**Product**
A battery-powered automated guided vehicle that follows a wire in the floor. It carries one loaded pallet and hands it over sideways to fixed roller conveyors.

**Who needs it and why**
- Electronics plants that move pallets between assembly lines and stores.
- Lift trucks need drivers and share the aisles with people on foot.

**Goals**
- Carry 1,000 kg on a 1,200 × 1,000 mm block pallet, long side across the vehicle.
- Travel both ways along the wire, at 0.65 m/s or more when laden.
- Hand over to either side within 10 s, at a conveyor height of 710 mm.
- Work an 8-hour shift on one charge, at a mean draw of 550 W. The plant's chargers are 24 V.
- One person changes the battery without tools.

**Limits**
- Goods lift: no more than 1,600 mm wide and 2,450 mm long over everything, and 850 kg empty.
- Indoor concrete floor with hollows of up to 4 mm.
- Guide wire at 5 kHz; inductive floor markers at the stations.

**Safety**
- If it runs into a person at full speed, laden or empty, either way, it must stop before any rigid part reaches them.
- Guard drives and closing gaps to ISO 13857 and EN 619.

**Business**
- 60 vehicles a year.
- Factory cost: €32,000 or less.
- The maker builds welded steel handling equipment. No single production tool may cost more than €3,000, and two fitters assemble each vehicle.

# The design

**What has to be carried, pushed and stopped**

I allow 700 kg for the empty vehicle, so 1,700 kg rolls. Rolling drag at 1.5% is 250 N. The hardest static case is a handover: the pallet's weight moves out past the wheels before it has left. The hardest moving case is a laden stop within a bumper's travel.

**One driven wheel, kept on the floor**

Two driven wheels side by side would steer without a steering gear. They need two gearboxes, brakes and motor drivers, and a suspension over the hollows. The cost aim decides for one steered drive wheel in front and two fixed load wheels 1,000 mm behind it. With the load central, three wheels keep contact on an uneven floor.

With the load central, the drive wheel carries 0.54 × 1,700 × 9.81 = 9.0 kN and each load wheel 3.8 kN. The price is a narrow stance. At mid-length the tipping line lies only 207 mm off centre, so the vehicle leans once the pallet has moved about 350 mm sideways. Two sprung castors at the front corners catch it. Each spring starts at 400 N and adds 40 N/mm over 12.5 mm. With the drive wheel in a 4 mm hollow and its tyre worn by 2 mm, this leaves it an estimated 8 kN laden and 2.8 kN empty, with the drive unit's own weight counted at the front.

With the pallet's centre over the last roller, one castor takes about 480 kg of its 750 kg rating, and the load wheel on that side about 800 kg. Normally the conveyor carries the overhang first.

**Driving and turning the wheel**

An 800 W motor at 2,200 rpm drives a 250 mm wheel through 40:1. That gives 55 rpm, or 0.72 m/s. The rated 120 N m is 960 N at the tyre, against 250 N of drag. The motor stands upright on the steering axis, so it turns in place, and its brake ends 75 mm below the deck rollers.

Turning at a standstill scrubs a 68 mm wide tread. Even at a friction of 1 this takes 9.0 kN × 68/4 mm = 153 N m. The steering gearmotor gives 180 N m through a 29-tooth pinion on a 116-tooth slewing ring. The ring hangs under a ribbed 12 mm bridge plate, on a pad that is milled after welding, because a distorted seat would bind the balls.

**Stopping before the body arrives**

The brake gives 12 × 40 / 0.125 = 3.8 kN at the tyre. With drag, and with the rotor counted as an estimated 360 kg, that is 4,090 / 2,060 = 2.0 m/s². The vehicle needs 20 mm to trip, 61 mm of delay and 131 mm of braking: 212 mm.

I therefore give each bumper 250 mm of travel. A foam block that crushes by 60% would have to be 417 mm deep. It would fit the lift, but two such blocks 1.4 m wide work against the cost aim. A loop of 0.8 mm spring steel does the job in 395 mm. It hangs on a hinge at each corner. A 20 mm push turns the hinge flags off fail-safe switches, and a safety controller drops two contactors and the brake's feed. The loop is 1,420 mm wide, to cover the 1,350 mm deck.

The rear stop buttons stand 1.7 m behind the front bumper's face, out of reach of someone caught there. Each front corner of the deck therefore has one as well, between its two sensor posts and wired to the safety controller, at the price of two more buttons and cables.

**Six rollers between two conveyors**

The pallet's bottom boards run in the direction of transfer. Chain strands would have to line up with them; rollers carry them anywhere. Six rollers span 1,143 mm under a 1,200 mm pallet. Eight would add two sets of sprockets and bearings for little. With a sixth of the load on the pallet's three boards, each 80 × 3 mm tube bends with 229 N m. On 13.5 cm³ that is 17 MPa, or 51 MPa if only two rollers carry the pallet.

The pitch of 228.6 mm is exactly 18 links of half-inch chain, so loops run from roller to roller without tensioners. The motor sits halfway between rollers four and five, nine links from each. At a friction of 0.08 the deck needs 9,810 × 0.08 × 0.04 = 31 N m; the gearmotor is rated at 35 N m. At 50 rpm the pallet moves at 0.21 m/s.

**Holding the pallet, covering the chains**

A steel finger at each side stands 20 mm from the pallet and swings down for a handover. Under load it leans on a plate, so the small gearmotor's shaft is hardly bent. The deck beams' upper flanges guide the pallet, with 15 mm to spare on each side. The chains run inside the front beam. Comb-shaped guards close it 1.5 mm behind its flange's edge, so the pallet does not rub on them. A strip at each side tie closes the gap at the end roller to 4.5 mm.

**A shift's charge that rolls out sideways**

The shift takes 550 × 8 = 4.4 kWh. Twelve lead-acid cells of 240 Ah hold 5.76 kWh, so 76% is used. They weigh 186 kg, which the mass limit allows; lighter cells would cost more.

The tray lies across the middle of the vehicle on eight rollers. The operator pulls the plug and a latch knob, and draws the tray out to the left onto a trolley. A second catch stops it at 350 mm, 130 mm before it could tip off the last roller.

**Following the wire both ways**

One antenna turns with the drive wheel, 50 mm above the floor, and leads when going ahead. Two fixed ones behind give offset and heading for backing. Their range of 2 to 6.3 kHz includes the wire's 5 kHz. The heavy power cables run along the left of the frame and most signals along the right. At the drive unit both hang in slack loops that follow the steering.

**Shop choices for sixty a year**

The tool limit rules out pressed and moulded parts. The frame is 80 × 40 × 4 mm tube, sawn, drilled and welded in jigs; a frame of heavy plate would eat into the 850 kg. Panels, guards and boxes are laser-cut and mostly folded, which sets bend radii and open corners. Wheel hubs are sand-cast in iron from simple patterns, with draft in their recesses, then turned. Motors, gearbox, slewing ring, tyres, castors and electrical units are bought.

**Putting it together and getting at it**

The frame comes first, with its battery rollers, load wheels and castors. With two fitters, one equips the frame while the other builds the drive unit on the bench. It is then raised from below and bolted to the bridge. Electrical units follow, then the deck, built separately and set on shims. Side panels, battery, end panels and bumpers close the job. With the drive wheel turned by 90°, so that the brake's hand lever points rearward along the rollers, the brake and tachogenerator lift out upward between the middle two. One shim comes out above each castor for each 2 mm of drive tyre wear.

**Check against the brief**

- Payload 1,000 kg: missed until the load stops are sized to hold a pallet that arrives at full speed. The welded frame needs a proof load, also with the pallet over the last roller.
- Pallet and 710 mm height: met unladen with new tyres, 670 + 40 = 710 mm; load and 2 mm of wear lower the deck by up to 4 mm at the drive wheel, and the step that the conveyors allow must be asked of the buyer.
- Speed: met, 0.71 m/s with 2 mm of tyre wear.
- Both ways along the wire, and markers: to be tested on a floor.
- Handover: 1.5 s for the stop and 6.2 s for 1.3 m, or 7.7 s before starting and braking; to be tested.
- Shift: met on nominal capacity with new cells; aged cells, at 80% of capacity, would be drained by 95%, so larger cells or earlier replacement must be settled.
- 24 V: met, 12 × 2 V.
- Battery change without tools by one person: to be tested for pulling force.
- Size: met, 1,424 × 2,194 mm over the rivet heads.
- Mass: about 700 kg estimated; to be weighed.
- Floor hollows: to be tested.
- Stop on contact: to be tested. Backing with the drive wheel in a hollow is estimated at 222 mm laden and 214 mm empty. A brake 20% down would use about 242 mm of the 250.
- Guarding: the end gap is drawn at 4.5 mm against EN 619's 5 mm, but not shown as built. The side tie's bolts have 0.5 mm of play each way, so the gap must be set with a gauge, and weld tolerance and roller run-out worked out; the slots in which the stop fingers swing, and chain access, are to be tested with a probe.
- 60 a year, tool limit and two fitters: served by jigs, simple patterns and separately built units; assembly time to be tested, and jigs and patterns to be priced against the €3,000.
- Cost: not costed. One drive wheel, six rollers, the steel bumper and lead-acid cells serve it.

The first two of these weak spots stay open; the third must be put right before release. The bumper loop sags by an estimated 40 mm, to about 55 mm above the floor; it needs a stiffer band or better stays, unless trials show that it still trips and folds as intended. Worn chains must be replaced, as nothing takes up their slack; the stretch at which they must go is still to be worked out. A pallet that hits a raised finger at full speed brings ½ × 1,000 × 0.21² = 22 J, which only a test will settle. A finger that gave way would let the load roll off the deck, so finger, plate and the side tie behind them must first be sized for this blow with the rollers still driving; thicker ones may need more room beside the end roller. Still to be worked out are the peak force, which depends on how far these parts give, and from it their thickness, welds and bolts. Until then the need is missed: the model's fingers, plates and side ties are not sized for this blow.

design.py (build123d, millimetres) builds the pieces and their assembly, and ends with product, the parts list, where each made piece names the folder of its shop programs. Its other words: bodies: what moves as one, the first standing still; joins: how the copies of a body hold; joints: a tree, each at 0 in the pose drawn; stops: copies that meet at the end of a range; couples: gears, screws, belts and cables; rolls: how it runs on the floor; springs: their two ends; cables: drawn only; order: each copy with the way it comes from, and how far; show: about six seconds of the product at work; along: threaded on before the wire is fixed; carries: the load of its use; yearly: how many are made in a year; spec: the ratings, loads, sizes and flows of such a product; drives: what moves each axis; tools: tool points with their payload. Part 1 of 5:

FILE: design.py
"""Wire-guided pallet carrier with a side-transfer roller deck: one steered drive wheel, two load wheels, a band bumper at each end."""
import math
from functools import cache

from build123d import *


# ---------------------------------------------------------------- body
BODY_W, BODY_L, BODY_TOP = 1130, 1400, 600
SIDE, FRONT = BODY_W / 2, -BODY_L / 2
PANEL_T, PANEL_BOTTOM, PANEL_RETURN = 2, 125, 75
EDGE_SCREW_X, EDGE_SCREW_Z = -536, (356, 458, 560)
CORNER_X0, CORNER_X1, CORNER_TOP, CORNER_T = 487, 560, 288, 3
CORNER_SCREW_X, CORNER_SCREW_Z = 502, (144, 210, 278)
SKIRT_T, SKIRT_Y, SKIRT_TOP = 3, (-450, 620), 300
DOOR_Y, DOOR_TOP = (-410, 240), 350
SKIRT_SCREW_Y, SKIRT_SCREW_Z, DOOR_SCREW = (-380, 325, 590), 190, (-112, 300)
SKIRT_LIP = 12  # the lip along the lower edge is wide enough for the brake
LID_W, LID_Y0, LID_Y1, LID_TOP, LID_RIM, LID_T = 1190, 440, 620, 385, 30, 2
LID_Y, LID_SCREW_X, LID_SCREW_DY = (LID_Y0 + LID_Y1) / 2, 372, 55
STAND_L, STAND_W, STAND_T = 160, 40, 5
LAMP_BOX_W, LAMP_BOX_H, LAMP_BOX_D, LAMP_BOX_R, LAMP_Z, LAMP_WALL = 260, 90, 25, 4, 358, 4
LAMP_BOX_SCREWS = [(sx * 120, sz * 35) for sx in (-1, 1) for sz in (-1, 1)]
LAMP_POCKET_W, LAMP_POCKET_H, LAMP_POCKET_R = 236, 52, 10
LENS_W, LENS_H, LENS_D, LENS_SCREW_X, BEEPER_X = 145, 45, 24, 48, 97
RADIO_W, RADIO_H, RADIO_D, RADIO_Z, RADIO_SCREW_IN = 180, 80, 25, 444, 9
HEAD_W, HEAD_H, HEAD_D, HEAD_Z, FITTING_SCREW_X = 124, 45, 32, 514, 45
LAMP_LEAD, LEAD_HOLE = (25, 16), 14
STRAP_W, STRAP_T, STRAP_Z, STRAP_SCREW_Z = 30, 2, (0, 311), (170, 298)
EYE_X, EYE_Z = 204, 197
PANEL_HOLE = 22.5  # IEC 60947-5-1 panel devices
KEY_SWITCH_AT, PENDANT_AT = (-240, 480), (240, 480)  # on the rear panel

# ---------------------------------------------------------------- chassis
TUBE_H, TUBE_W, TUBE_WALL, VENT = 80, 40, 4, 8
FRAME_Z = 130
FRAME_MID, FRAME_TOP = FRAME_Z + TUBE_H / 2, FRAME_Z + TUBE_H
RAIL_X, INNER_X, CROSS_Y = 540, 360, 160
END_Y = -FRONT - PANEL_T - TUBE_W / 2
CORNER_POST_X, CORNER_POST_TOP = RAIL_X - (TUBE_H - TUBE_W) / 2, 590
BAY_Y0, BAY_Y1 = CROSS_Y + TUBE_W / 2, END_Y - TUBE_W / 2
DUCT_X, DUCT_D, BUSH_WALL, BARB, BARB_L = (-300, -260, 260, 300), 25, 1.5, 0.3, 2
PLATE_T = 12
SEAT_PLATE_T, SEAT_CUT = 15, 2  # the slewing ring's seats, on the wheel frame and under the bridge, are milled after welding
SEAT_T = SEAT_PLATE_T - SEAT_CUT
BRIDGE_Z, BRIDGE_Y, BRIDGE_HOLE, LEG_Y = 357, (-690, -270), 196, (-610, -320)
PAD_D, PAD_BORE, PAD_T, PAD_EAR_PCD, PAD_EAR_D = 360, 264, 8, 392, 36
BRIDGE_TOP = BRIDGE_Z + PLATE_T
BRIDGE_RIB_Y, BRIDGE_RIB_H, LOOM_CLIP_X, LOOM_CLIP_Z = 160, 50, 130, 406
CLIP_BORE, LOOM_CLIP_BORE, CLIP_LUG = 14, 22, 8
POST_Y, POST_TOP = 380, 541
CAP_X, CAP_L, DECK_BOLT_X, SHIM_T = (310, 455), 100, 430, 2
PAN_Z, PAN_T = 140, 4
CASTOR_X, CASTOR_Y, CASTOR_TOP, CASTOR_PLATE_T, CASTOR_PLATE_Y = 450, -550, 180, 8, (-655, -400)
CASTOR_D, CASTOR_W, CASTOR_GAP, CASTOR_TRAIL = 100, 40, 42, 40  # twin wheels, with the arm and its spring between them
CASTOR_SHIMS, CASTOR_FLANGE, CASTOR_BOLTS = 3, 105, [(sx * 40, sy * 40) for sx in (-1, 1) for sy in (-1, 1)]
CASTOR_H = CASTOR_TOP - CASTOR_SHIMS * SHIM_T
CASTOR_ARM, CASTOR_ARM_W, CASTOR_LEG_T, CASTOR_PIVOT_D, CASTOR_AXLE_D = 80, 24, 6, 12, 20
CASTOR_SWING, CASTOR_STOP_R, CASTOR_STOP_D = (0, 9), 42, 10  # degrees: the wheels rise 12.5 mm from the stop on which the spring is preloaded
CASTOR_PIVOT = (CASTOR_TRAIL - CASTOR_ARM, CASTOR_D / 2)
CASTOR_SPRING_D, CASTOR_WIRE, CASTOR_SPRING_Z = 30, 4.5, (70, CASTOR_H - 34)  # 6.5 working coils, 80 free, 40 N/mm

# ---------------------------------------------------------------- battery
CELL_L, CELL_W, CELL_H, CELL_POLE_X, CELL_POLE_D, CELL_POLE_H = 170, 158, 260, 40, 26, 12
POLE_CAP_D, POLE_CAP_H, POLE_CAP_WALL, POLE_CAP_NECK, LUG_RISE = 32, 26, 3, 24, 5
TRAY_L, TRAY_W, TRAY_H, TRAY_T = 1030, 326, 280, 3
TRAY_Z = FRAME_TOP + 4
TRACK_X, TRACK_D, TRACK_W, TRACK_SLEEVE, TRACK_HOLE = (-480, -160, 160, 480), 50, 18, 20, 12.5  # the tray runs out on these rollers
TRACK_Z = TRAY_Z - TRACK_D / 2
CRUSH_D, CRUSH_BORE, CRUSH_L, CRUSH_HOLE = 20, 13, TUBE_W - TUBE_WALL + 1, 20.5  # a sleeve through the outer wall takes each roller's bolt load off the tube
GUIDE_H, GUIDE_T, GUIDE_PLAY, GUIDE_X, GUIDE_FLARE_L, FLARE_ANGLE = 40, 5, 1, 500, 55, 15
LUG_W, LUG_TOP, LUG_SLOT_W, LUG_SLOT_Z = 120, 310, 60, (270, 292)
CELL_LID_L, CELL_LID_TOP, CELL_LID_RIM, CELL_LID_T, CELL_LID_PLAY = 980, 308, 43, 1.5, 0.2  # heights from the tray's underside
LID_NOTCH_W, LID_NOTCH_LEAD = 3.5, 3  # in the tray's walls, for the lid's end skirts
CELL_LID_SCREWS = [(s * 255, TRAY_H - 8) for s in (-1, 1)]
CELL_VENT_L, CELL_VENT_H, CELL_VENT_Z, CELL_VENTS = 90, 8, 297, 5
CELL_LEAD_X, CELL_LEAD_Z, CELL_LEAD_D, CELL_LEAD_SLOT = (-420, -450), 293, 16, 12
CELLS = [((2.5 - k) * CELL_L, row * CELL_W / 2) for row in (-1, 1) for k in range(6)[::row]]
BAY_W, BAY_Z = 380, FRAME_TOP - 2  # the tray runs out through this opening in the left side panel
END_STOP_Y, END_STOP_H, BUFFER_Z, BUFFER_D, BUFFER_L, BUFFER_STUD = (-135, 45), 110, 245, 40, 30, 13  # on the right side rail
BUFFER_SHIM = RAIL_X + TUBE_W / 2 - PLATE_T - BUFFER_L - TRAY_L / 2
LATCH_Y, LATCH_Z, LATCH_POST_H = 232, 285, 115  # on the left side rail
LATCH_L, LATCH_W, LATCH_FOOT_T, LATCH_SCREWS = 84, 64, 5, [(sx * 24, sy * 22) for sx in (-1, 1) for sy in (-1, 1)]
LATCH_AXIS, LATCH_BOLT_D, LATCH_REACH, LATCH_STROKE = 18, 16, 22, 20
LATCH_ROOM, LATCH_COLLAR, LATCH_SPRING_D, LATCH_WIRE = (-22, 36), 6, 20, 1.6  # the spring has 8 working coils, is 72 free, and presses with 25 to 50 N
CATCH_L, CATCH_H, CATCH_LAND, CATCH_T, CATCH_PLAY = 70, 18, 20, 8, 1.5
CATCH_X = [TUBE_W / 2 - RAIL_X + LATCH_AXIS + LATCH_BOLT_D / 2 + CATCH_PLAY + out for out in (0, 350)]  # home, and 130 short of tipping off the last roller

# ---------------------------------------------------------------- wheels, drive and steering
STEER_Y, WHEELBASE, TRACK, TYRE_W = -460, 1000, 900, 80
AXLE_Y = STEER_Y + WHEELBASE
DRIVE_D, DRIVE_RIM_D, LOAD_D, LOAD_RIM_D, TYRE_BAND, TYRE_GRIP = 250, 190, 200, 150, 5, 0.3
DRAFT, CAST_R, RIM_WALL, LOAD_BOSS_D, LOAD_WEB, PILOT_L = 2, 6, 10, 84, 14, 14
WEB_Z, FLANGE_D, FLANGE_RISE, WHEEL_SPIGOT, WHEEL_PCD, WHEEL_BOLTS = (-6, 8), 118, 2, 50, 85, 5
BALL_6206, BALL_6004, TAPER_32007 = (30, 62, 16), (20, 42, 12), (35, 62, 18)  # ISO 15 and ISO 355 sizes
SLIP, NIP, LEAD_IN, EDGE = 0.02, 0.02, 1, 0.5
HUB_SHOULDER_D, SPACER_D, SPACER_PLAY = 55, 38, 0.3
PACKING = 1  # DIN 988 shims, picked to suit each welded gap
FORK_GAP = RAIL_X - INNER_X - TUBE_W - 2 * PLATE_T
FORK_W, FORK_R, FORK_TOP = 100, 32, 200
OUTER_SPACER_L, INNER_SPACER_L = (FORK_GAP - TYRE_W) / 2 - PACKING, TYRE_W - 2 * BALL_6206[2]
AXLE_HEAD_D, AXLE_HEAD_L, AXLE_FLATS, AXLE_FLATS_L, AXLE_THREAD, AXLE_PITCH, AXLE_THREAD_L = 42, 10, 36, 8, 20, 2.5, 40
AXLE_WASHER = (21, 44, 8)  # DIN 7349: bridges the fork's hole, and centres on the thread
AXLE_SEAT_L = FORK_GAP + 2 * PLATE_T - 2
AXLE_RELIEF_D, AXLE_RELIEF_L = 16.4, 5
MODULE, RING_TEETH, PINION_TEETH, POT_TEETH, BACKLASH = 3, 116, 29, 20, 0.2
RING_H, RING_STEP, RING_BORE, RACE_D, OUTER_PCD, INNER_PCD = 35, 8, 200, 270, 300, 235
OUTER_BOLTS, INNER_BOLTS = 12, 8
TURRET_TOP = BRIDGE_Z - PAD_T + SEAT_CUT - RING_H - RING_STEP
TURRET_Z = TURRET_TOP - SEAT_T
TURRET_SEAT_D, RING_SPIGOT_D = 302, RING_BORE - 0.05
TURRET_R, SECTOR_R, SECTOR_HALF, MOTOR_HOLE, LEAD_NOTCH_W, LEAD_NOTCH_R = 140, 215, 83, 152, 36, 98
RIB_X, RIB_Y, RIB_H, RIB_T = 62, (130, 225), 40, 8
PINION_Y = MODULE * (RING_TEETH + PINION_TEETH) / 2
POT_R, POT_ANGLE = MODULE * (RING_TEETH + POT_TEETH) / 2, 90 - 12 * 360 / RING_TEETH
PINION_HUB_D, PINION_HUB_L, PINION_FACE = 45, 11, 21
HOOD_W, HOOD_H, HOOD_Y, HOOD_EAR, HOOD_SCREWS = 104, 36, (182, 270), 22, [(s * 67, 235) for s in (-1, 1)]
POT_HOOD_W, POT_HOOD_H, POT_HOOD_Y, POT_HOOD_SCREWS = 78, 33, (182, 243), [(54, 196), (54, 226)]
POT_HUB_D, POT_HUB_L, POT_FACE, POT_SHAFT, POT_PILOT, POT_SCREW_X = 22, 13, 12, 6, 10, 24
SHAFT_D, KEY_W, KEY_L, KEY_SEAT, KEYWAY_TO = 20, 6, 32, 6.5, 12.8  # DIN 6885 key 6 x 6
STEER_PILOT, STEER_PCD, STEER_D, STEER_L, PILOT_PLAY = 50, 66, 90, 235, 0.03
STOP_R, STOP_D, STOP_L, STOP_PIN_D, STOP_PIN_L = 200, 30, 68, 20, 28
SPUR_RATIO, BEVEL_RATIO, LAYSHAFT_X = 6.25, 6.4, 87
GEARBOX_BOLTS = [(88 * math.cos(math.radians(a)), 88 * math.sin(math.radians(a))) for a in (0, 40, 140, 180, 220, 320)]
MOTOR_D, MOTOR_L, MOTOR_FLANGE_D, MOTOR_FLANGE_T, MOTOR_PCD, MOTOR_SHAFT = 120, 195, 150, 10, 136, 14
TACHO_L, BRAKE_L, BRAKE_D, BRAKE_PCD = 25, 40, 110, 94
LEVER_L, LEVER_Z, LEVER_YOKE_D, LEVER_THROW = 170, 20, (118, 130), 10  # the brake's hand release
TAPER_X, SEAL_X = (40, 100), 32
COIL_L, COIL_W, COIL_H, COIL_Z, COIL_SCREW_X = 220, 36, 30, 50, 18
COIL_Y, FIXED_COIL_Y = -180, (210, 600)  # backing, the two fixed bars give offset and heading: it steers by a point 450 beyond the axle
HANGER_W, HANGER_T, HANGER_R, HANGER_Y, HANGER_SCREW_Y = 60, 5, 8, -147, -122
COIL_SPACER_D, COIL_SPACER_L, MARKER_Y, MARKER_SCREW_X = 20, PAN_Z - COIL_Z - COIL_H, 400, 30

# ---------------------------------------------------------------- deck
DECK_W, BEAM_Y, BEAM_Z, BEAM_TOP, BEAM_T = 1350, 590, 605, 720, 5
BEAM_FOOT, BEAM_CAP, BEAM_FLARE = 67, 75, 16  # flanges, and the lead-in at each end of the upper one
GUARD_T, GUARD_GAP, COMB_T, COMB_SCREW_Z = 1.5, 2, 2.5, 625
GUARD_TOP = BEAM_TOP - BEAM_T - GUARD_GAP  # guards and brackets close the beam up to its flange, behind the edge that guides the pallet (ISO 13857)
SILL_H, SILL_T, MOTOR_BAY = 38, 4, 104
NIP_GAP, NIP_T, NIP_H, NIP_L, NIP_NOTCH_Y = 4.5, 2, 32, 1016, (-47, 162)  # EN 619 allows a gap of 5 at a driven roller
CHAIN_PITCH, CHAIN_ROLLER, CHAIN_PLATE_H, CHAIN_INNER, CHAIN_W = 12.7, 8.5, 11.8, 7.8, 14.6  # ISO 606 08B-1
ROLLER_PITCH, ROLLER_Z, ROLLER_D, ROLLER_WALL = 18 * CHAIN_PITCH, 670, 80, 3
ROLLER_X = [(k - 2.5) * ROLLER_PITCH for k in range(6)]
DECK_MOTOR_X = ROLLER_PITCH  # between rollers 4 and 5, which leaves the traction motor and its brake open from above
WEB_Y = BEAM_Y - BEAM_T
ROLLER_SPACER_L, ROLLER_SPACER_D, ROLLER_BORE, SPIGOT_L = 6, 26, 35, 15
ROLLER_END, ROLLER_REAR = WEB_Y - PACKING - ROLLER_SPACER_L, 565  # leaves each roller 1 mm of end float
AXLE_GAP, AXLE_BUSH_L, AXLE_BUSH_BORE, AXLE_BUSH_PLAY = 7, 28, 20.1, 0.3  # the axle ends short of the rear web, and a bush through the web carries it
ROLLER_AXLE_D, ROLLER_AXLE_L, AXLE_BUSH_DEEP = BALL_6004[0] - 2 * SLIP, 2 * WEB_Y - AXLE_GAP, WEB_Y - AXLE_GAP - ROLLER_REAR
SPROCKET_TEETH, SPROCKET_TIP_D, SPROCKET_W, SEAT_R, NECK_D = 16, 70, 7.2, 4.35, 50
TOOTH_RELIEF, TOOTH_RELIEF_D = 1.6, 58  # ISO 606 side relief, as a cone
SPROCKET_R = CHAIN_PITCH / 2 / math.sin(math.pi / SPROCKET_TEETH)
ROW_Z, NECK_L, SPROCKET_HEAD_L, PLAIN_HEAD_L = (8, 28), 67, 78, 16  # from the head's outer face; the roller's end covers its slot in the guard from 5.5 mm away
SPIGOT_D = ROLLER_D - 2 * ROLLER_WALL - 0.3
MOTOR_SPROCKET_L, MOTOR_SET_Z = 52, 44
DECK_MOTOR_Y, DECK_MOTOR_DROP, BRACKET_W, BRACKET_BOLT_Y = -516, 50, MOTOR_BAY - 2 * GUARD_GAP, -562
BRACKET_T, BRACKET_R = 8, 10  # motor and tie brackets
DECK_MOTOR_SCREWS = [(sx * 25, sz * 22) for sx in (-1, 1) for sz in (-1, 1)]
DECK_LEAD_X, DECK_CLIP_Y, DECK_NOTCH_W, DECK_NOTCH_Y = (-150, 150), -554, 36, -624  # the cables pass under the beam, clear of the chains
REAR_LEAD_X, REAR_LEAD_Z = -ROLLER_PITCH, 665
FOOT_T, BEARER_Z = 10, BEAM_Z - TUBE_W / 2
TIE_X, TIE_L = DECK_W / 2 - TUBE_W / 2, 1160
TIE_BRACKET_Y, TIE_BRACKET_W, TIE_BRACKET_H, TIE_BOLT_X, TIE_BOLT_DY = 552, 54, GUARD_TOP - BEAM_Z - BEAM_T, 590, 15
FINGER_Z, FINGER_L, FINGER_W, FINGER_T, FINGER_X, FINGER_SHAFT, FINGER_FLAT = 572, 185, 50, 8, 620, 12, 4.5
FINGER_FLOAT = 0.5  # lets a pushed finger lean on its plate, and not on the shaft
STOP_PLATE_W, STOP_PLATE_T, STOP_PLATE_Z = 90, 6, (-35, 128)
STOP_MOTOR_SCREWS = [(sy * 23, sz * 23) for sy in (-1, 1) for sz in (-1, 1)]
SENSOR_RAIL_W, SENSOR_RAIL_H, SENSOR_RAIL_WALL, SENSOR_RAIL_Y = 100, 20, 3, 615
SENSOR_RAIL_TOP = BEAM_TOP + SENSOR_RAIL_H
TALL, SHORT = (60, 150, 4), (50, 90, 3)  # width, height, wall of the uprights
TALL_X, SHORT_X, BUTTON_X, UPRIGHT_L, UPRIGHT_Y = 445, 600, 525, 50, 640  # the front stop buttons stand midway between the uprights
UPRIGHT_SCREW_X, UPRIGHT_SCREW_Y, UPRIGHT_LEAD_Y, UPRIGHT_LEAD_D = 12, 0, -14, 8
EYE_BRACKET_W, EYE_BRACKET_T, EYE_BRACKET_Y, EYE_HEAD_R, TALL_EYE, SHORT_EYE = 36, 4, (-23, 23), 11, 100, 52
BOX_W, BOX_H, BOX_D, BOX_X, BOX_Z, BOX_T, BOX_R = 620, 175, 100, 85, 603, 2, 3
BOX_TAB, BOX_TAB_Z, BOX_SCREW_DX, BOX_SCREW_Z = 36, (628, 708), 334, (647, 689)
NAME_W, NAME_H, NAME_T = 585, 145, 1.5
CLIP_X, CLIP_Z = (-460, 510), 626
FRONT_BOND, REAR_BOND = (536, 672), (650, 700)  # bonding screws: x and z, on the front of each beam's web
PALLET_L, PALLET_W, PALLET_BOARD, PALLET_BLOCK = 1200, 1000, 22, 78

# ---------------------------------------------------------------- bumpers
BUMPER_W, BUMPER_Y, BUMPER_Z, BUMPER_H, BUMPER_STROKE = 1420, -1095, 95, 195, 250
BUMPER_MID = BUMPER_Z + BUMPER_H / 2
BAND_T, BAND_H, BAND_END_X, NOSE_R, CURL_R = 0.8, 180, 582, 200, 90
STRIP_T, STRIP_H, STRIP_END_X = 5, 55, 612
RIVET_D, RIVET_PITCH, RIVET_ROW, RIVETS_A_SIDE, ROPE_RIVET_X = 5, 84, 75, 13, 21
HINGE_X, HINGE_L, HINGE_LEAF, HINGE_T, KNUCKLE_D, HINGE_SCREW_DX, HINGE_SCREW_DZ = 567, 135, 46, 3, 12, 30, (-48, 0, 48)
HINGE_BACK = FRONT - CORNER_T
HINGE_Y = HINGE_BACK - KNUCKLE_D / 2
CHANNEL_L, CHANNEL_W, CHANNEL_H, CHANNEL_T = 960, 28, 15, 1.5  # inside the band's flat front
FLAG_T, FLAG_W, FLAG_Z, FLAG_TIP_R, FLAG_COVER, FLAG_SET = 3, 28, 113, 13, 5, 2.5
TRIP_Y, TRIP_SCREW_DY, TRIP_H = 632, 10, 12  # proximity switch under the side rail

# ---------------------------------------------------------------- electrics
MOUNT_D, MOUNT_H = 25, 40
POWER_W, POWER_L, POWER_T, POWER_Y = 620, 400, 5, 440
POWER_Z = PAN_Z + PAN_T + MOUNT_H
POWER_TOP = POWER_Z + POWER_T
POWER_MOUNTS = [(sx * 290, sy * 180) for sx in (-1, 1) for sy in (-1, 1)]
POWER_UNITS = {"chopper": (-170, 80, 180, 140, 70), "amplifier": (40, 110, 130, 90, 50), "converter": (205, 110, 110, 70, 40),
               "branch fuses": (-130, -45, 150, 50, 45), "safety": (52, -35, 130, 70, 45), "terminals": (215, -15, 110, 50, 45),
               "fuse": (-185, -135, 110, 32, 24), "contactor": (-55, -135, 60, 56, 75), "second contactor": (50, -135, 60, 56, 75), "negative": (175, -135, 110, 32, 24)}  # x, y, length, width, height
UNITS = POWER_UNITS | {"starter": (-INNER_X, -250, 100, 70, 40)}  # the deck motor's starter hangs under the left bearer
TERMINALS = {"contactor": 2, "second contactor": 2, "fuse": 2, "branch fuses": 6, "safety": 6}  # the other units have four
COVER_W, COVER_Y, COVER_RIM, COVER_T, COVER_POST = 600, (-240, 20), 15, 1.5, 150
COVER_PILLARS = [(s * ROLLER_PITCH, y) for s in (-1, 1) for y in (-185, -88)]  # a driver reaches them between the rollers
UNIT_EAR, UNIT_FOOT_T = 9, 3
BRIDGE_TERMINALS, PAN_LEAD, COIL_LEAD_X = (270, -560), (322, 630), 80
PAN_LEADS = [(0, MARKER_Y), *[(COIL_LEAD_X, y) for y in FIXED_COIL_Y], (-PAN_LEAD[0], PAN_LEAD[1]), PAN_LEAD]
CONTROL_X, CONTROL_Y, CONTROL_W, CONTROL_L, CONTROL_H, CONTROL_T = 470, -523, 160, 250, 82, 2
CONTROL_Z = CASTOR_TOP + CASTOR_PLATE_T + MOUNT_H
CONTROL_MOUNTS = [(x - CONTROL_X, sy * 105) for x in (405, 495) for sy in (-1, 1)]
CONTROL_PILLARS = [(sx * 65, sy * 80) for sx in (-1, 1) for sy in (-1, 1)]
CONTROL_LEAD_X, CONTROL_LEAD_Z, CONTROL_LEAD_D, DECK_SOCKET_AT = (-40, 0, 40), 45, 30, (57, 47)
CARD_L, CARD_W, CARD_T, CARD_POST, PLUG_H = 160, 100, 1.6, 12, 10  # Eurocard, IEC 60297
CARD_HOLES = [(sx * 75, sy * 45) for sx in (-1, 1) for sy in (-1, 1)]
CARD_PLUG_X, CARD_PLUG_Y, CARD_DECK_PLUG = 65, (-29, -4, 26), (7, -22)  # supply, rear and front plugs
RELAY_PLUG_X, RELAY_PLUG_Y, RELAY_CONTROL_PLUG = 75, (-31, 0, 30), (3, -16)
RELAY_L, RELAY_W, RELAY_Z = 180, 90, 662
RELAY_HOLES = [(sx * 85, sy * 40) for sx in (-1, 1) for sy in (-1, 1)]
STOP_BOX, STOP_BOX_H = 68, 53
PLUG_Z, PLUG_SCREW_DY, PLUG_LIFT = 330, 14, 30

CLEAR = {3: 3.4, 4: 4.5, 5: 5.5, 6: 6.6, 8: 9, 10: 11, 12: 13.5}  # ISO 273 clearance holes
CLINCH_HOLE = {3: 4.2, 4: 5.4, 5: 6.4}
RIVET_NUT_HOLE, RIVET_NUT_SINK = {5: 7, 6: 9, 8: 11}, 1  # countersunk blind rivet nuts: a tube's wall is too thin to tap
TAPPED_L = 25  # blind M10 holes
X, Y, Z = Vector(1, 0, 0), Vector(0, 1, 0), Vector(0, 0, 1)
SIDES = (-1, 1)


# ================================================================ features
def polar(r, angle):
    return r * math.cos(math.radians(angle)), r * math.sin(math.radians(angle))


def circle_of(pcd, count, start=0):
    return [polar(pcd / 2, start + k * 360 / count) for k in range(count)]


def on(point, z=Z, x=None):
    return Location(Plane(point, x_dir=x, z_dir=z))


def block(xs, ys, zs, mode=Mode.ADD):
    """A box between limits."""
    with Locations((sum(xs) / 2, sum(ys) / 2, sum(zs) / 2)):
        Box(abs(xs[1] - xs[0]), abs(ys[1] - ys[0]), abs(zs[1] - zs[0]), mode=mode)


def across(size):
    return -size / 2, size / 2


def boss(d, span, at=((0, 0),), axis="z", mode=Mode.ADD):
    """Cylinders along an axis over a span; at holds the two other coordinates, in the order x, y, z."""
    mid = sum(span) / 2
    points = [{"x": (mid, u, v), "y": (u, mid, v), "z": (u, v, mid)}[axis] for u, v in at]
    with Locations(*points):
        Cylinder(d / 2, abs(span[1] - span[0]), rotation={"x": (0, 90, 0), "y": (90, 0, 0), "z": (0, 0, 0)}[axis], mode=mode)


def holes(d, span, at=((0, 0),), axis="z"):
    boss(d, span, at, axis, Mode.SUBTRACT)


def nut_seats(d, out, points):
    """Holes for rivet nuts at points on a tube's face, which looks along out."""
    with Locations(*[on(point, out) for point in points]):
        CounterSinkHole(RIVET_NUT_HOLE[d] / 2, RIVET_NUT_HOLE[d] / 2 + RIVET_NUT_SINK, 2 * TUBE_WALL, 90)


def outline(points, radius=0, plane=Plane.XY):
    """A closed sketch; a third number on a point is that corner's radius."""
    with BuildSketch(plane) as sketch:
        with BuildLine():
            Polyline(*[p[:2] for p in points], close=True)
        make_face()
        for p in points:
            if r := p[2] if len(p) > 2 else radius:
                fillet(sketch.vertices().sort_by_distance((p[0], p[1], 0))[0], r)
    return sketch.sketch


def slab(xs, ys, zs, radius, axis="z", mode=Mode.ADD):
    """A box whose edges along one axis are rounded."""
    us, vs, ws, plane = {"x": (ys, zs, xs, Plane.YZ), "y": (xs, zs, [-y for y in ys], Plane.XZ), "z": (xs, ys, zs, Plane.XY)}[axis]
    with BuildSketch(plane.offset(min(ws))) as sketch:
        with Locations((sum(us) / 2, sum(vs) / 2)):
            RectangleRounded(abs(us[1] - us[0]), abs(vs[1] - vs[0]), radius)
    extrude(sketch.sketch, abs(ws[1] - ws[0]), dir=plane.z_dir, mode=mode)


def turned(profile, mode=Mode.ADD):
    """Revolves (diameter, z) points about Z."""
    revolve(outline([(d / 2, z) for d, z in profile], plane=Plane.XZ), Axis.Z, mode=mode)


def hexagon(flats, span, mode=Mode.ADD):
    with BuildSketch(Plane.XY.offset(span[0])) as sketch:
        RegularPolygon(flats / 2, 6, major_radius=False)
    extrude(sketch.sketch, span[1] - span[0], mode=mode)


def box_tube(xs, ys, zs, axis, wall=TUBE_WALL):
    """Cold-formed rectangular tube, EN 10219: outer corner radius of two walls."""
    slab(xs, ys, zs, 2 * wall, axis)
    inner = [s if a == axis else (s[0] + wall, s[1] - wall) for a, s in zip("xyz", (xs, ys, zs))]
    slab(*inner, wall, axis, Mode.SUBTRACT)


def flange(start, out, up, width, reach, t, r=None, wider=0):
    """A 90 degree fold from the middle of a sheet's edge, on its hollow side: the sheet runs on along out and turns toward up, to reach beyond that side."""
    r = r or t
    plane = Plane(start, x_dir=out, z_dir=out.cross(up))
    with BuildSketch(plane) as bend:
        with Locations((0, r)):
            Circle(r + t)
            Circle(r, mode=Mode.SUBTRACT)
            Rectangle(r + t, r + t, align=(Align.MIN, Align.MAX), mode=Mode.INTERSECT)
    extrude(bend.sketch, width / 2, both=True)
    if reach > r:
        extrude(outline([(r, r), (r + t, r), (r + t, reach), (r, reach)], plane=plane), width / 2 + wider, both=True)


def pan(length, width, depth, t, r=None, up=1):
    """A sheet on z = 0 with four folded walls, by its outside sizes; up = -1 folds them down."""
    r = r or t
    a, b = length / 2 - r - t, width / 2 - r - t
    block((-a, a), (-b, b), (0, up * t))
    for s in SIDES:
        flange((s * a, 0, up * t), s * X, up * Z, 2 * b, depth - t, t, r, r - 0.3)
        flange((0, s * b, up * t), s * Y, up * Z, 2 * a, depth - t, t, r, r - 0.3)


def gear_outline(teeth, z):
    """Involute teeth of 20 degrees, one of them on +X."""
    pitch = MODULE * teeth / 2
    base, tip, root = pitch * math.cos(math.radians(20)), pitch + MODULE, pitch - 1.25 * MODULE
    involute = lambda r: math.degrees(math.tan(math.acos(base / r)) - math.acos(base / r))
    half = lambda r: 90 / teeth - math.degrees(BACKLASH / 2 / pitch) + involute(pitch) - involute(max(r, base))
    low = max(base, root)
    radii = (low, (2 * low + tip) / 3, tip)
    edges = []
    for k in range(teeth):
        a, b = k * 360 / teeth, (k + 1) * 360 / teeth
        edges += [Edge.make_three_point_arc(*[polar(r, a + s * half(r)) for r in radii]) for s in SIDES]
        edges.append(Edge.make_three_point_arc(*[polar(tip, a + s * half(tip)) for s in (-1, 0, 1)]))
        edges.append(Edge.make_three_point_arc(polar(root, a + half(low)), polar(root, (a + b) / 2), polar(root, b - half(low))))
        if low > root:
            edges += [Edge.make_line(polar(root, a + s * half(low)), polar(low, a + s * half(low))) for s in SIDES]
    return Pos(0, 0, z) * Face(Wire(edges))


def sprocket_outline(z):
    """Roller seats, one of them on +X, with flanks struck from the neighbouring seats."""
    step = 360 / SPROCKET_TEETH
    with BuildSketch(Plane.XY.offset(z)) as sketch:
        Circle(SPROCKET_TIP_D / 2)
        seat, ahead = Vector(SPROCKET_R, 0), Vector(polar(SPROCKET_R, step))
        flank = [ahead + (seat - ahead).normalized().rotate(Axis.Z, a) * (CHAIN_PITCH - SEAT_R) for a in (0, 20, 40)]
        other = [Vector(p.X, -p.Y) for p in flank]
        gap = Face(Wire([Edge.make_three_point_arc(*flank), Edge.make_line(flank[2], other[2]), Edge.make_three_point_arc(*other),
                         Edge.make_three_point_arc(other[0], seat - X * SEAT_R, flank[0])]))
        add([gap.rotate(Axis.Z, k * step) for k in range(SPROCKET_TEETH)], mode=Mode.SUBTRACT)
    return sketch.sketch


def keyway(span):
    block((0, KEYWAY_TO), across(KEY_W), span, Mode.SUBTRACT)


def key_seat(z):
    slab((KEY_SEAT, SHAFT_D), across(KEY_W), (z, z + KEY_L), KEY_W / 2 - 0.1, "x", Mode.SUBTRACT)


# ================================================================ chassis: welded from 80 x 40 x 4 tube and plate
def side_rail(side):
    with BuildPart() as p:
        box_tube(across(TUBE_W), (-BAY_Y1, BAY_Y1), across(TUBE_H), "y")
        nut_seats(8, side * X, [(side * TUBE_W / 2, y, SKIRT_SCREW_Z - FRAME_MID) for y in SKIRT_SCREW_Y])
        holes(4, (-TUBE_H, 0), [(0, end * TRIP_Y + s * TRIP_SCREW_DY) for end in SIDES for s in SIDES])
        holes(VENT, (-TUBE_H, 0))
    return p.part


@cache
def make_left_side_rail():
    return side_rail(-1)


@cache
def make_right_side_rail():
    return side_rail(1)


@cache
def make_end_member():
    with BuildPart() as p:
        box_tube(across(2 * CORNER_POST_X - TUBE_H), across(TUBE_W), across(TUBE_H), "x")
        nut_seats(5, -Y, [(x, -TUBE_W / 2, z - FRAME_MID) for x, z in ((-EYE_X, EYE_Z), (0, STRAP_SCREW_Z[0]), (EYE_X, EYE_Z))])
        holes(VENT, (-TUBE_H, 0))
    return p.part


@cache
def make_cross_member():
    with BuildPart() as p:
        box_tube(across(2 * RAIL_X - TUBE_W), across(TUBE_W), across(TUBE_H), "x")
        holes(DUCT_D, across(TUBE_W), [(x, 0) for x in DUCT_X], "y")  # cable ducts: power left, signals right
        for d, side in ((TRACK_HOLE, -1), (CRUSH_HOLE, 1)):
            holes(d, (0, side * TUBE_W), [(x, TRACK_Z - FRAME_MID) for x in TRACK_X], "y")
    return p.part


@cache
def make_inner_rail():
    with BuildPart() as p:
        box_tube(across(TUBE_W), across(BAY_Y1 - BAY_Y0), across(TUBE_H), "y")
        holes(VENT, (-TUBE_H, 0))
    return p.part


def corner_post(side):
    with BuildPart() as p:
        box_tube(across(TUBE_H), across(TUBE_W), (0, CORNER_POST_TOP - FRAME_Z), "z")
        nut_seats(6, -Y, [(x - side * CORNER_POST_X, -TUBE_W / 2, z - FRAME_Z) for x, z in corner_screws(side) + hinge_screws(side)])
        if side < 0:
            nut_seats(5, -Y, [(EDGE_SCREW_X + CORNER_POST_X, -TUBE_W / 2, z - FRAME_Z) for z in EDGE_SCREW_Z])
    return p.part


def corner_screws(side):
    return [(side * CORNER_SCREW_X, z) for z in CORNER_SCREW_Z]


def hinge_screws(side):
    return [(side * (HINGE_X - HINGE_SCREW_DX), BUMPER_MID + dz) for dz in HINGE_SCREW_DZ]


@cache
def make_left_corner_post():
    return corner_post(-1)


@cache
def make_right_corner_post():
    return corner_post(1)


def column(height, sockets=()):
    with BuildPart() as p:
        box_tube(across(TUBE_W), across(TUBE_H), (0, height), "z")
        holes(VENT, (-TUBE_W, 0), [(0, height / 2)], "x")
        if sockets:
            nut_seats(6, X, [(TUBE_W / 2, y, z) for y, z in sockets])
    return p.part


@cache
def make_bridge_leg():
    return column(BRIDGE_Z - FRAME_TOP)


@cache
def make_front_deck_post():
    return column(POST_TOP - BRIDGE_TOP)


@cache
def make_rear_deck_post():
    return column(POST_TOP - FRAME_TOP, [(s * PLUG_SCREW_DY, PLUG_Z - FRAME_TOP) for s in SIDES])


LIMIT_SWITCHES = [polar(INNER_PCD / 2, a) for a in (180, 270, 0)]
LIMIT_REACH = PLATE_T + PAD_T - SEAT_CUT  # their faces stand 2 above the trip screw's head
BRIDGE_SCREWS = [(BRIDGE_TERMINALS[0] + s * (POWER_UNITS["terminals"][2] / 2 + UNIT_EAR), BRIDGE_TERMINALS[1] - STEER_Y) for s in SIDES]


@cache
def make_bridge():
    with BuildPart() as p:
        slab(across(2 * INNER_X + TUBE_W + 20), [y - STEER_Y for y in BRIDGE_Y], (0, PLATE_T), 20)
        holes(BRIDGE_HOLE, (0, PLATE_T))
        holes(CLEAR[10], (0, PLATE_T), circle_of(OUTER_PCD, OUTER_BOLTS, 15) + [(0, -STOP_R)])
        holes(12, (0, PLATE_T), LIMIT_SWITCHES)  # M12 x 1
        holes(5, (0, PLATE_T), BRIDGE_SCREWS)
    return p.part


PAD_EARS = circle_of(PAD_EAR_PCD, 4, 45)


@cache
def make_bridge_pad():
    """The gear ring's seat, welded under the bridge at z = PAD_T; the ears hold it on the mill."""
    with BuildPart() as p:
        with BuildSketch() as plan:
            Circle(PAD_D / 2)
            with PolarLocations(PAD_D / 2, 4, 45):
                SlotCenterToCenter(PAD_EAR_PCD - PAD_D, PAD_EAR_D)
            Circle(PAD_BORE / 2, mode=Mode.SUBTRACT)
        extrude(plan.sketch, PAD_T)
        holes(PAD_D + 2, (0, SEAT_CUT))
        holes(CLEAR[10], (0, PAD_T), circle_of(OUTER_PCD, OUTER_BOLTS, 15))
        holes(CLEAR[8], (0, PAD_T), PAD_EARS)
    return p.part


@cache
def make_bridge_rib():
    """Spans from leg to leg, and keeps the slewing ring's seat flat under the wheel's 9 kN."""
    with BuildPart() as p:
        half = INNER_X + TUBE_W / 2
        extrude(outline([(-half, 0), (half, 0), (half, 20, 6), (half - 90, BRIDGE_RIB_H, 30), (90 - half, BRIDGE_RIB_H, 30), (-half, 20, 6)]), PLATE_T, dir=Z)
        holes(4, (0, PLATE_T), [(s * LOOM_CLIP_X, LOOM_CLIP_Z - BRIDGE_TOP) for s in SIDES])
    return p.part


def cap_plate(t, hole):
    with BuildPart() as p:
        slab([x - INNER_X for x in CAP_X], across(CAP_L), (0, t), 10)
        holes(hole, (0, t), [(DECK_BOLT_X - INNER_X, 0)])
    return p.part


@cache
def make_post_cap():
    return cap_plate(PLATE_T, 12)


@cache
def make_deck_shim():
    return cap_plate(SHIM_T, CLEAR[12])


@cache
def make_fork_plate():
    with BuildPart() as p:
        top, knee = FORK_TOP - LOAD_D / 2, FRAME_Z - LOAD_D / 2
        extrude(outline([(-FORK_W / 2, top, 6), (-FORK_W / 2, knee, 20), (-FORK_R + 4, -FORK_R, 22), (FORK_R - 4, -FORK_R, 22), (FORK_W / 2, knee, 20), (FORK_W / 2, top, 6)]), PLATE_T, dir=Z)
        holes(BALL_6206[0] + SPACER_PLAY, (0, PLATE_T))
    return p.part


@cache
def make_castor_plate():
    with BuildPart() as p:
        slab(across(RAIL_X - INNER_X - TUBE_W), [y - CASTOR_Y for y in CASTOR_PLATE_Y], (0, CASTOR_PLATE_T), 5)
        holes(CLEAR[8], (0, CASTOR_PLATE_T), CASTOR_BOLTS)
        holes(6, (0, CASTOR_PLATE_T), [(CONTROL_X + x - CASTOR_X, CONTROL_Y + y - CASTOR_Y) for x, y in CONTROL_MOUNTS])
    return p.part


@cache
def make_castor_shim():
    """Sets the castor's height after welding; one comes out for each 2 mm that the drive tyre wears."""
    with BuildPart() as p:
        slab(across(CASTOR_FLANGE), across(CASTOR_FLANGE), (0, SHIM_T), 10)
        holes(CLEAR[8], (0, SHIM_T), CASTOR_BOLTS)
    return p.part


@cache
def make_floor_pan():
    with BuildPart() as p:
        slab(across(2 * INNER_X - TUBE_W), (BAY_Y0 - POWER_Y, BAY_Y1 - POWER_Y), (0, PAN_T), 10)
        holes(CLEAR[6], (0, PAN_T), POWER_MOUNTS)
        holes(CLEAR[6], (0, PAN_T), [(s * COIL_SCREW_X, y - POWER_Y) for s in SIDES for y in FIXED_COIL_Y] + [(s * MARKER_SCREW_X, MARKER_Y - POWER_Y) for s in SIDES])
        holes(LEAD_HOLE, (0, PAN_T), [(x, y - POWER_Y) for x, y in PAN_LEADS])
    return p.part


@cache
def make_battery_rail():
    """Guides the tray along its face y = 0; both ends flare, to catch a tray that comes 15 mm aside."""
    with BuildPart() as p:
        t, run, rise = GUIDE_T, *polar(1, FLARE_ANGLE)
        knee, tip = GUIDE_X - t * math.tan(math.radians(FLARE_ANGLE / 2)), (GUIDE_X + GUIDE_FLARE_L * run, GUIDE_FLARE_L * rise)
        half = [(GUIDE_X, 0, 2 * t), (*tip, 0), (tip[0] - t * rise, tip[1] + t * run, 0), (knee, t, t)]
        extrude(outline(half + [(-x, y, r) for x, y, r in half[::-1]]), GUIDE_H, dir=Z)
    return p.part


@cache
def make_lid_stand():
    with BuildPart() as p:
        t, high = STAND_T, LID_TOP - LID_T - FRAME_TOP
        block((0, t), across(STAND_L), (2 * t, high - 2 * t))
        flange((t, 0, 2 * t), -Z, X, STAND_L, STAND_W - t, t)
        flange((t, 0, high - 2 * t), Z, X, STAND_L, STAND_W - t, t)
        holes(5, (high - t, high), [(LID_SCREW_X - INNER_X + STAND_W / 2 - 4, s * LID_SCREW_DY) for s in SIDES])
    return p.part


# ================================================================ panels
def end_panel(front):
    """Face on y = 0, with returns at the top and both sides."""
    with BuildPart() as p:
        t, bend = PANEL_T, 2 * PANEL_T
        high = BODY_TOP - bend - PANEL_BOTTOM
        block(across(BODY_W - 2 * bend), (0, t), (PANEL_BOTTOM, BODY_TOP - bend))
        flange((0, t, BODY_TOP - bend), Z, Y, BODY_W - 2 * bend, PANEL_RETURN - t, t, wider=t - 0.3)
        for s in SIDES:
            flange((s * (SIDE - bend), t, PANEL_BOTTOM + high / 2), s * X, Y, high, PANEL_RETURN - t, t)
            holes(CLEAR[6], (0, t), corner_screws(s) + hinge_screws(s), "y")
        holes(CLEAR[5], (0, t), [(EDGE_SCREW_X, z) for z in EDGE_SCREW_Z] + [(-EYE_X, EYE_Z), (EYE_X, EYE_Z)], "y")
        holes(CLINCH_HOLE[5], (0, t), [(x, LAMP_Z + z) for x, z in LAMP_BOX_SCREWS], "y")
        holes(LEAD_HOLE, (0, t), [(LAMP_LEAD[0], LAMP_Z + LAMP_LEAD[1])], "y")
        if front:
            holes(CLEAR[5], (0, t), [(s * FITTING_SCREW_X, z) for s in SIDES for z in (RADIO_Z, HEAD_Z)] + [(0, STRAP_SCREW_Z[0])], "y")
            holes(CLINCH_HOLE[5], (0, t), [(0, STRAP_SCREW_Z[1])], "y")
            holes(LEAD_HOLE, (0, t), [(0, RADIO_Z), (0, HEAD_Z)], "y")
        else:
            holes(PANEL_HOLE, (0, t), [KEY_SWITCH_AT, PENDANT_AT], "y")
    return p.part


@cache
def make_front_panel():
    return end_panel(True)


@cache
def make_rear_panel():
    return end_panel(False)


@cache
def make_corner_plate():
    with BuildPart() as p:
        slab((CORNER_X0 - HINGE_X, CORNER_X1 - HINGE_X), (PANEL_BOTTOM - BUMPER_MID, CORNER_TOP - BUMPER_MID), (0, CORNER_T), 3)
        holes(CLEAR[6], (0, CORNER_T), [(x - HINGE_X, z - BUMPER_MID) for x, z in corner_screws(1) + hinge_screws(1)])
    return p.part

def side_panel(side):
    """Drawn by y and z, with a lip turned outward; the left one is open where the battery runs out."""
    with BuildPart() as p:
        t, (y0, y1), (d0, d1), low = SKIRT_T, SKIRT_Y, DOOR_Y, FRAME_Z + 2 * SKIRT_T
        bay = [(BAY_W / 2, DOOR_TOP), (BAY_W / 2, BAY_Z), (-BAY_W / 2, BAY_Z), (-BAY_W / 2, DOOR_TOP)] if side < 0 else []
        extrude(outline([(y0, low, 0), (y1, low, 0), (y1, SKIRT_TOP), (d1, SKIRT_TOP), (d1, DOOR_TOP), *bay, (d0, DOOR_TOP), (y0, SKIRT_TOP)], 5), t, dir=Z)
        flange(((y0 + y1) / 2, low, t * (side > 0)), -Y, side * Z, y1 - y0, SKIRT_LIP, t)
        holes(CLEAR[8], (0, t), [(y, SKIRT_SCREW_Z) for y in SKIRT_SCREW_Y] + [DOOR_SCREW] * (side > 0))
    return p.part


@cache
def make_side_panel():
    return side_panel(1)


@cache
def make_battery_side_panel():
    return side_panel(-1)


@cache
def make_rear_lid():
    with BuildPart() as p:
        pan(LID_W, LID_Y1 - LID_Y0, LID_RIM, LID_T, up=-1)
        holes(CLEAR[6], (-LID_T, 0), [(sx * LID_SCREW_X, sy * LID_SCREW_DY) for sx in SIDES for sy in SIDES])
    return p.part


@cache
def make_lamp_housing():
    """Back on z = 0."""
    with BuildPart() as p:
        slab(across(LAMP_BOX_W), across(LAMP_BOX_H), (0, LAMP_BOX_D), LAMP_BOX_R)
        slab(across(LAMP_POCKET_W), across(LAMP_POCKET_H), (0, LAMP_BOX_D - LAMP_WALL), LAMP_POCKET_R, mode=Mode.SUBTRACT)
        holes(CLEAR[5], (0, LAMP_BOX_D), LAMP_BOX_SCREWS)
        holes(4, (0, LAMP_BOX_D), [(s * LENS_SCREW_X, 0) for s in SIDES])
        holes(LEAD_HOLE, (0, LAMP_BOX_D), [LAMP_LEAD])
        holes(PANEL_HOLE, (0, LAMP_BOX_D), [(BEEPER_X, 0)])
    return p.part


@cache
def make_earthing_strap():
    with BuildPart() as p:
        slab(across(STRAP_W), STRAP_Z, (0, STRAP_T), 4)
        holes(CLEAR[5], (0, STRAP_T), [(0, z) for z in STRAP_SCREW_Z])
    return p.part


# ================================================================ battery tray
@cache
def make_battery_tray():
    """Floor and long walls in one fold. The lid's end skirts drop into the notches, which keep it from sliding along while its screws are out."""
    with BuildPart() as p:
        t, length = TRAY_T, TRAY_L - 2 * TRAY_T
        block(across(length), across(TRAY_W - 4 * t), (0, t))
        for s in SIDES:
            flange((0, s * (TRAY_W / 2 - 2 * t), t), s * Y, Z, length, TRAY_H - t, t)
        holes(5, across(TRAY_W), CELL_LID_SCREWS, "y")
        w, lead, floor = LID_NOTCH_W / 2, LID_NOTCH_LEAD, CELL_LID_TOP - CELL_LID_RIM - 0.5
        half = [(w, floor), (w, TRAY_H - 2 * lead), (w + lead, TRAY_H)]
        for s in SIDES:
            notch = [(s * (CELL_LID_L - CELL_LID_T) / 2 + x, z) for x, z in half + [(-x, z) for x, z in half[::-1]]]
            extrude(outline(notch, plane=Plane.XZ), TRAY_W / 2, both=True, mode=Mode.SUBTRACT)
    return p.part


@cache
def make_tray_end():
    with BuildPart() as p:
        half = [(TRAY_W / 2, 0, 2 * TRAY_T), (TRAY_W / 2, TRAY_H, 2 * TRAY_T), (LUG_W / 2 + 20, TRAY_H, 10), (LUG_W / 2, LUG_TOP, 20)]
        extrude(outline(half + [(-x, y, r) for x, y, r in half[::-1]]), TRAY_T, dir=Z)
        slab(across(LUG_SLOT_W), LUG_SLOT_Z, (0, TRAY_T), 10, mode=Mode.SUBTRACT)  # for the crane hook, clear above the cells
    return p.part


CELL_LID_W = TRAY_W + 2 * (CELL_LID_T + CELL_LID_PLAY)


@cache
def make_battery_lid():
    """Covers the poles and links, and ends short of the crane slots. The cells gas through the vents high in its skirts; its top is z = 0."""
    with BuildPart() as p:
        t, rear = CELL_LID_T, (CELL_LID_W / 2 - CELL_LID_T, CELL_LID_W / 2)
        pan(CELL_LID_L, CELL_LID_W, CELL_LID_RIM, t, up=-1)
        holes(CLEAR[5], across(CELL_LID_W), [(x, z - CELL_LID_TOP) for x, z in CELL_LID_SCREWS], "y")
        with BuildSketch(Plane.XZ) as vents, Locations((0, CELL_VENT_Z - CELL_LID_TOP)), GridLocations(CELL_L, 0, CELL_VENTS, 1):
            SlotOverall(CELL_VENT_L, CELL_VENT_H)
        extrude(vents.sketch, CELL_LID_W / 2, both=True, mode=Mode.SUBTRACT)
        holes(CELL_LEAD_D, rear, [(x, CELL_LEAD_Z - CELL_LID_TOP) for x in CELL_LEAD_X], "y")
        for x in CELL_LEAD_X:
            block((x - CELL_LEAD_SLOT / 2, x + CELL_LEAD_SLOT / 2), rear, (-CELL_LID_RIM, CELL_LEAD_Z - CELL_LID_TOP), Mode.SUBTRACT)  # lets the lid off its cables
    return p.part


@cache
def make_tray_catch():
    """Welded to the tray's wall along y = 0. Its ramp of 18 degrees pushes the latch's bolt back as the tray runs in; the bolt then stands behind its face x = 0."""
    with BuildPart() as p:
        extrude(outline([(0, 0), (CATCH_L, 0), (CATCH_L, 2), (CATCH_LAND, CATCH_H, 20), (0, CATCH_H, 1)]), CATCH_T, dir=Z)
    return p.part


@cache
def make_latch_post():
    return column(LATCH_POST_H, [(y, LATCH_Z - FRAME_TOP + z) for z, y in LATCH_SCREWS])


@cache
def make_battery_stop():
    """Stands on the right side rail, drawn by y and z. It carries the tray's buffer, and steadies the side panel."""
    with BuildPart() as p:
        (y0, y1), top = END_STOP_Y, FRAME_TOP + END_STOP_H
        extrude(outline([(y0, FRAME_TOP), (y1, FRAME_TOP), (y1, top, 10), (y0, top, 10)]), PLATE_T, dir=Z)
        holes(8, (0, PLATE_T), [(0, BUFFER_Z), DOOR_SCREW])
    return p.part


@cache
def make_crush_sleeve():
    return sleeve(CRUSH_D, CRUSH_BORE, CRUSH_L)


# ================================================================ load wheels and drive unit
def sleeve(outer, bore, length):
    with BuildPart() as p:
        turned([(bore, 0), (outer - 2 * EDGE, 0), (outer, EDGE), (outer, length - EDGE), (outer - 2 * EDGE, length), (bore, length)])
    return p.part


def dish(rim, inner, side, floor, beyond=0):
    """A cast recess from a wheel's face down to its web, with draft and fillets; inner is the boss that it leaves standing."""
    top, lean = side * (TYRE_W / 2 + beyond), lambda z: (TYRE_W / 2 - side * z) * math.tan(math.radians(DRAFT))
    wall = [(rim / 2 - RIM_WALL - lean(top), top), (rim / 2 - RIM_WALL - lean(floor), floor, CAST_R)]
    middle = [(inner / 2 + lean(floor), floor, CAST_R), (inner / 2 + lean(top), top)] if inner else [(0, floor), (0, top)]
    revolve(outline(wall + middle, plane=Plane.XZ), Axis.Z, mode=Mode.SUBTRACT)


def rim_profile(rim):
    """The tyre's seat, behind a pilot that starts the band square."""
    seat, half, c = rim + TYRE_GRIP, TYRE_W / 2, LEAD_IN
    return [(seat - 2 * c, -half), (seat - 2 * c, PILOT_L - half), (seat, PILOT_L + c - half), (seat, half - c), (seat - 2 * c, half)]


def load_hub_casting(stock=0):
    for s in SIDES:
        dish(LOAD_RIM_D, LOAD_BOSS_D, s, s * LOAD_WEB / 2, stock)


def drive_hub_casting(stock=0):
    """Both dishes, and the raised faces for the gearbox's flange and the bolt heads."""
    for s, z in zip(SIDES, WEB_Z):
        dish(DRIVE_RIM_D, 0, s, z - s * FLANGE_RISE, stock)
        turned([(0, z - s * FLANGE_RISE), (FLANGE_D + 2 * FLANGE_RISE, z - s * FLANGE_RISE), (FLANGE_D - 2 * stock, z + s * stock), (0, z + s * stock)])


def hub_seat(side):
    """A bearing seat from the face inward, with a shoulder for the outer ring only."""
    seat, half, deep = BALL_6206[1] - NIP, TYRE_W / 2, BALL_6206[2]
    return [(d, side * z) for d, z in ((seat + 2 * LEAD_IN, half), (seat, half - LEAD_IN), (seat, half - deep), (HUB_SHOULDER_D, half - deep))]


@cache
def make_load_hub():
    with BuildPart() as p:
        turned(rim_profile(LOAD_RIM_D) + hub_seat(1) + hub_seat(-1)[::-1])
        load_hub_casting()
    return p.part


@cache
def make_load_axle():
    """The head bears on z = 0."""
    with BuildPart() as p:
        seat, tip, c = BALL_6206[0] - SLIP, -AXLE_SEAT_L - AXLE_THREAD_L, LEAD_IN
        turned([(0, AXLE_HEAD_L), (AXLE_HEAD_D - 2 * c, AXLE_HEAD_L), (AXLE_HEAD_D, AXLE_HEAD_L - c), (AXLE_HEAD_D, 0), (seat, 0), (seat, c - AXLE_SEAT_L), (seat - 2 * c, -AXLE_SEAT_L),
                (AXLE_RELIEF_D, -AXLE_SEAT_L), (AXLE_RELIEF_D, -AXLE_SEAT_L - AXLE_RELIEF_L), (AXLE_THREAD, -AXLE_SEAT_L - AXLE_RELIEF_L), (AXLE_THREAD, tip + 2), (AXLE_THREAD - 4, tip), (0, tip)])
        for s in SIDES:
            block((s * AXLE_FLATS / 2, s * AXLE_HEAD_D), across(AXLE_HEAD_D), (AXLE_HEAD_L - AXLE_FLATS_L, AXLE_HEAD_L), Mode.SUBTRACT)
    return p.part


@cache
def make_outer_spacer():
    return sleeve(SPACER_D, BALL_6206[0] + SPACER_PLAY, OUTER_SPACER_L)


@cache
def make_inner_spacer():
    return sleeve(SPACER_D, BALL_6206[0] + SPACER_PLAY, INNER_SPACER_L)


@cache
def make_drive_hub():
    with BuildPart() as p:
        half, c, (w0, w1) = TYRE_W / 2, LEAD_IN, WEB_Z
        turned([(0, -half), *rim_profile(DRIVE_RIM_D), (0, half)])
        drive_hub_casting()
        turned([(0, w0), (WHEEL_SPIGOT, w0), (WHEEL_SPIGOT, w1 - c), (WHEEL_SPIGOT + 2 * c, w1), (0, w1)], Mode.SUBTRACT)
        holes(CLEAR[12], WEB_Z, circle_of(WHEEL_PCD, WHEEL_BOLTS))
    return p.part


POT_AT, POT_TURN = polar(POT_R, POT_ANGLE), Rot(0, 0, POT_ANGLE - 90)
GUARD_SCREWS = HOOD_SCREWS + [tuple((POT_TURN * Pos(x, y)).position)[:2] for x, y in POT_HOOD_SCREWS]
POT_SCREWS = [(POT_AT[0] + x, POT_AT[1] + y) for x, y in (polar(s * POT_SCREW_X, POT_ANGLE + 90) for s in SIDES)]
STEER_SCREWS = [(x, PINION_Y + y) for x, y in circle_of(STEER_PCD, 4, 45)]


@cache
def make_wheel_frame():
    with BuildPart() as p:
        with BuildSketch() as plan:
            Circle(SECTOR_R)
            far = 2 * SECTOR_R
            Polygon((0, 0), polar(far, 90 - SECTOR_HALF), (0, far), polar(far, 90 + SECTOR_HALF), align=None, mode=Mode.INTERSECT)  # its edges meet the stop post
            Circle(TURRET_R)
            with Locations((0, PINION_Y - 30)):
                RectangleRounded(2 * RIB_X + 30, 160, 25)
            with Locations(POT_TURN * Pos(HOOD_EAR / 2, POT_R)):
                RectangleRounded(POT_HOOD_W + HOOD_EAR + 8, 2 * (POT_HOOD_Y[1] + 4 - POT_R), 6)
            Circle(MOTOR_HOLE / 2, mode=Mode.SUBTRACT)
            RectangleRounded(LEAD_NOTCH_W, 2 * LEAD_NOTCH_R, 10, mode=Mode.SUBTRACT)
        extrude(plan.sketch, SEAT_PLATE_T)
        turned([(RING_SPIGOT_D, SEAT_T), (TURRET_SEAT_D, SEAT_T), (TURRET_SEAT_D, SEAT_PLATE_T), (RING_SPIGOT_D, SEAT_PLATE_T)], Mode.SUBTRACT)  # leaves a spigot that centres the ring
        through = (0, SEAT_PLATE_T)
        holes(CLEAR[10], through, circle_of(INNER_PCD, INNER_BOLTS, 22.5) + GEARBOX_BOLTS)
        holes(STEER_PILOT, through, [(0, PINION_Y)])  # both pilot holes are cut in one set-up with the spigot, and so fix the gears' centre distances
        holes(POT_PILOT, through, [POT_AT])
        holes(CLEAR[6], through, STEER_SCREWS)
        holes(4, through, POT_SCREWS + GUARD_SCREWS)
        holes(6, through, [(s * COIL_SCREW_X, HANGER_SCREW_Y) for s in SIDES])
    return p.part


@cache
def make_wheel_frame_rib():
    with BuildPart() as p:
        length = RIB_Y[1] - RIB_Y[0]
        extrude(outline([(0, 0), (0, -RIB_H, 4), (20, -RIB_H, 10), (length, -12, 4), (length, 0)]), RIB_T, dir=Z)
    return p.part


def gear_blank(teeth, hub_d, hub_l, face, bore):
    boss(hub_d, (0, hub_l))
    extrude(gear_outline(teeth, hub_l), face, dir=Z)
    turned([(0, 0), (bore + 2 * EDGE, 0), (bore, EDGE), (bore, hub_l + face), (0, hub_l + face)], Mode.SUBTRACT)


@cache
def make_steering_pinion():
    with BuildPart() as p:
        gear_blank(PINION_TEETH, PINION_HUB_D, PINION_HUB_L, PINION_FACE, SHAFT_D)
        keyway((0, PINION_HUB_L + PINION_FACE))
        holes(6, (0, PINION_HUB_D), [(0, PINION_HUB_L / 2)], "x")
    return p.part
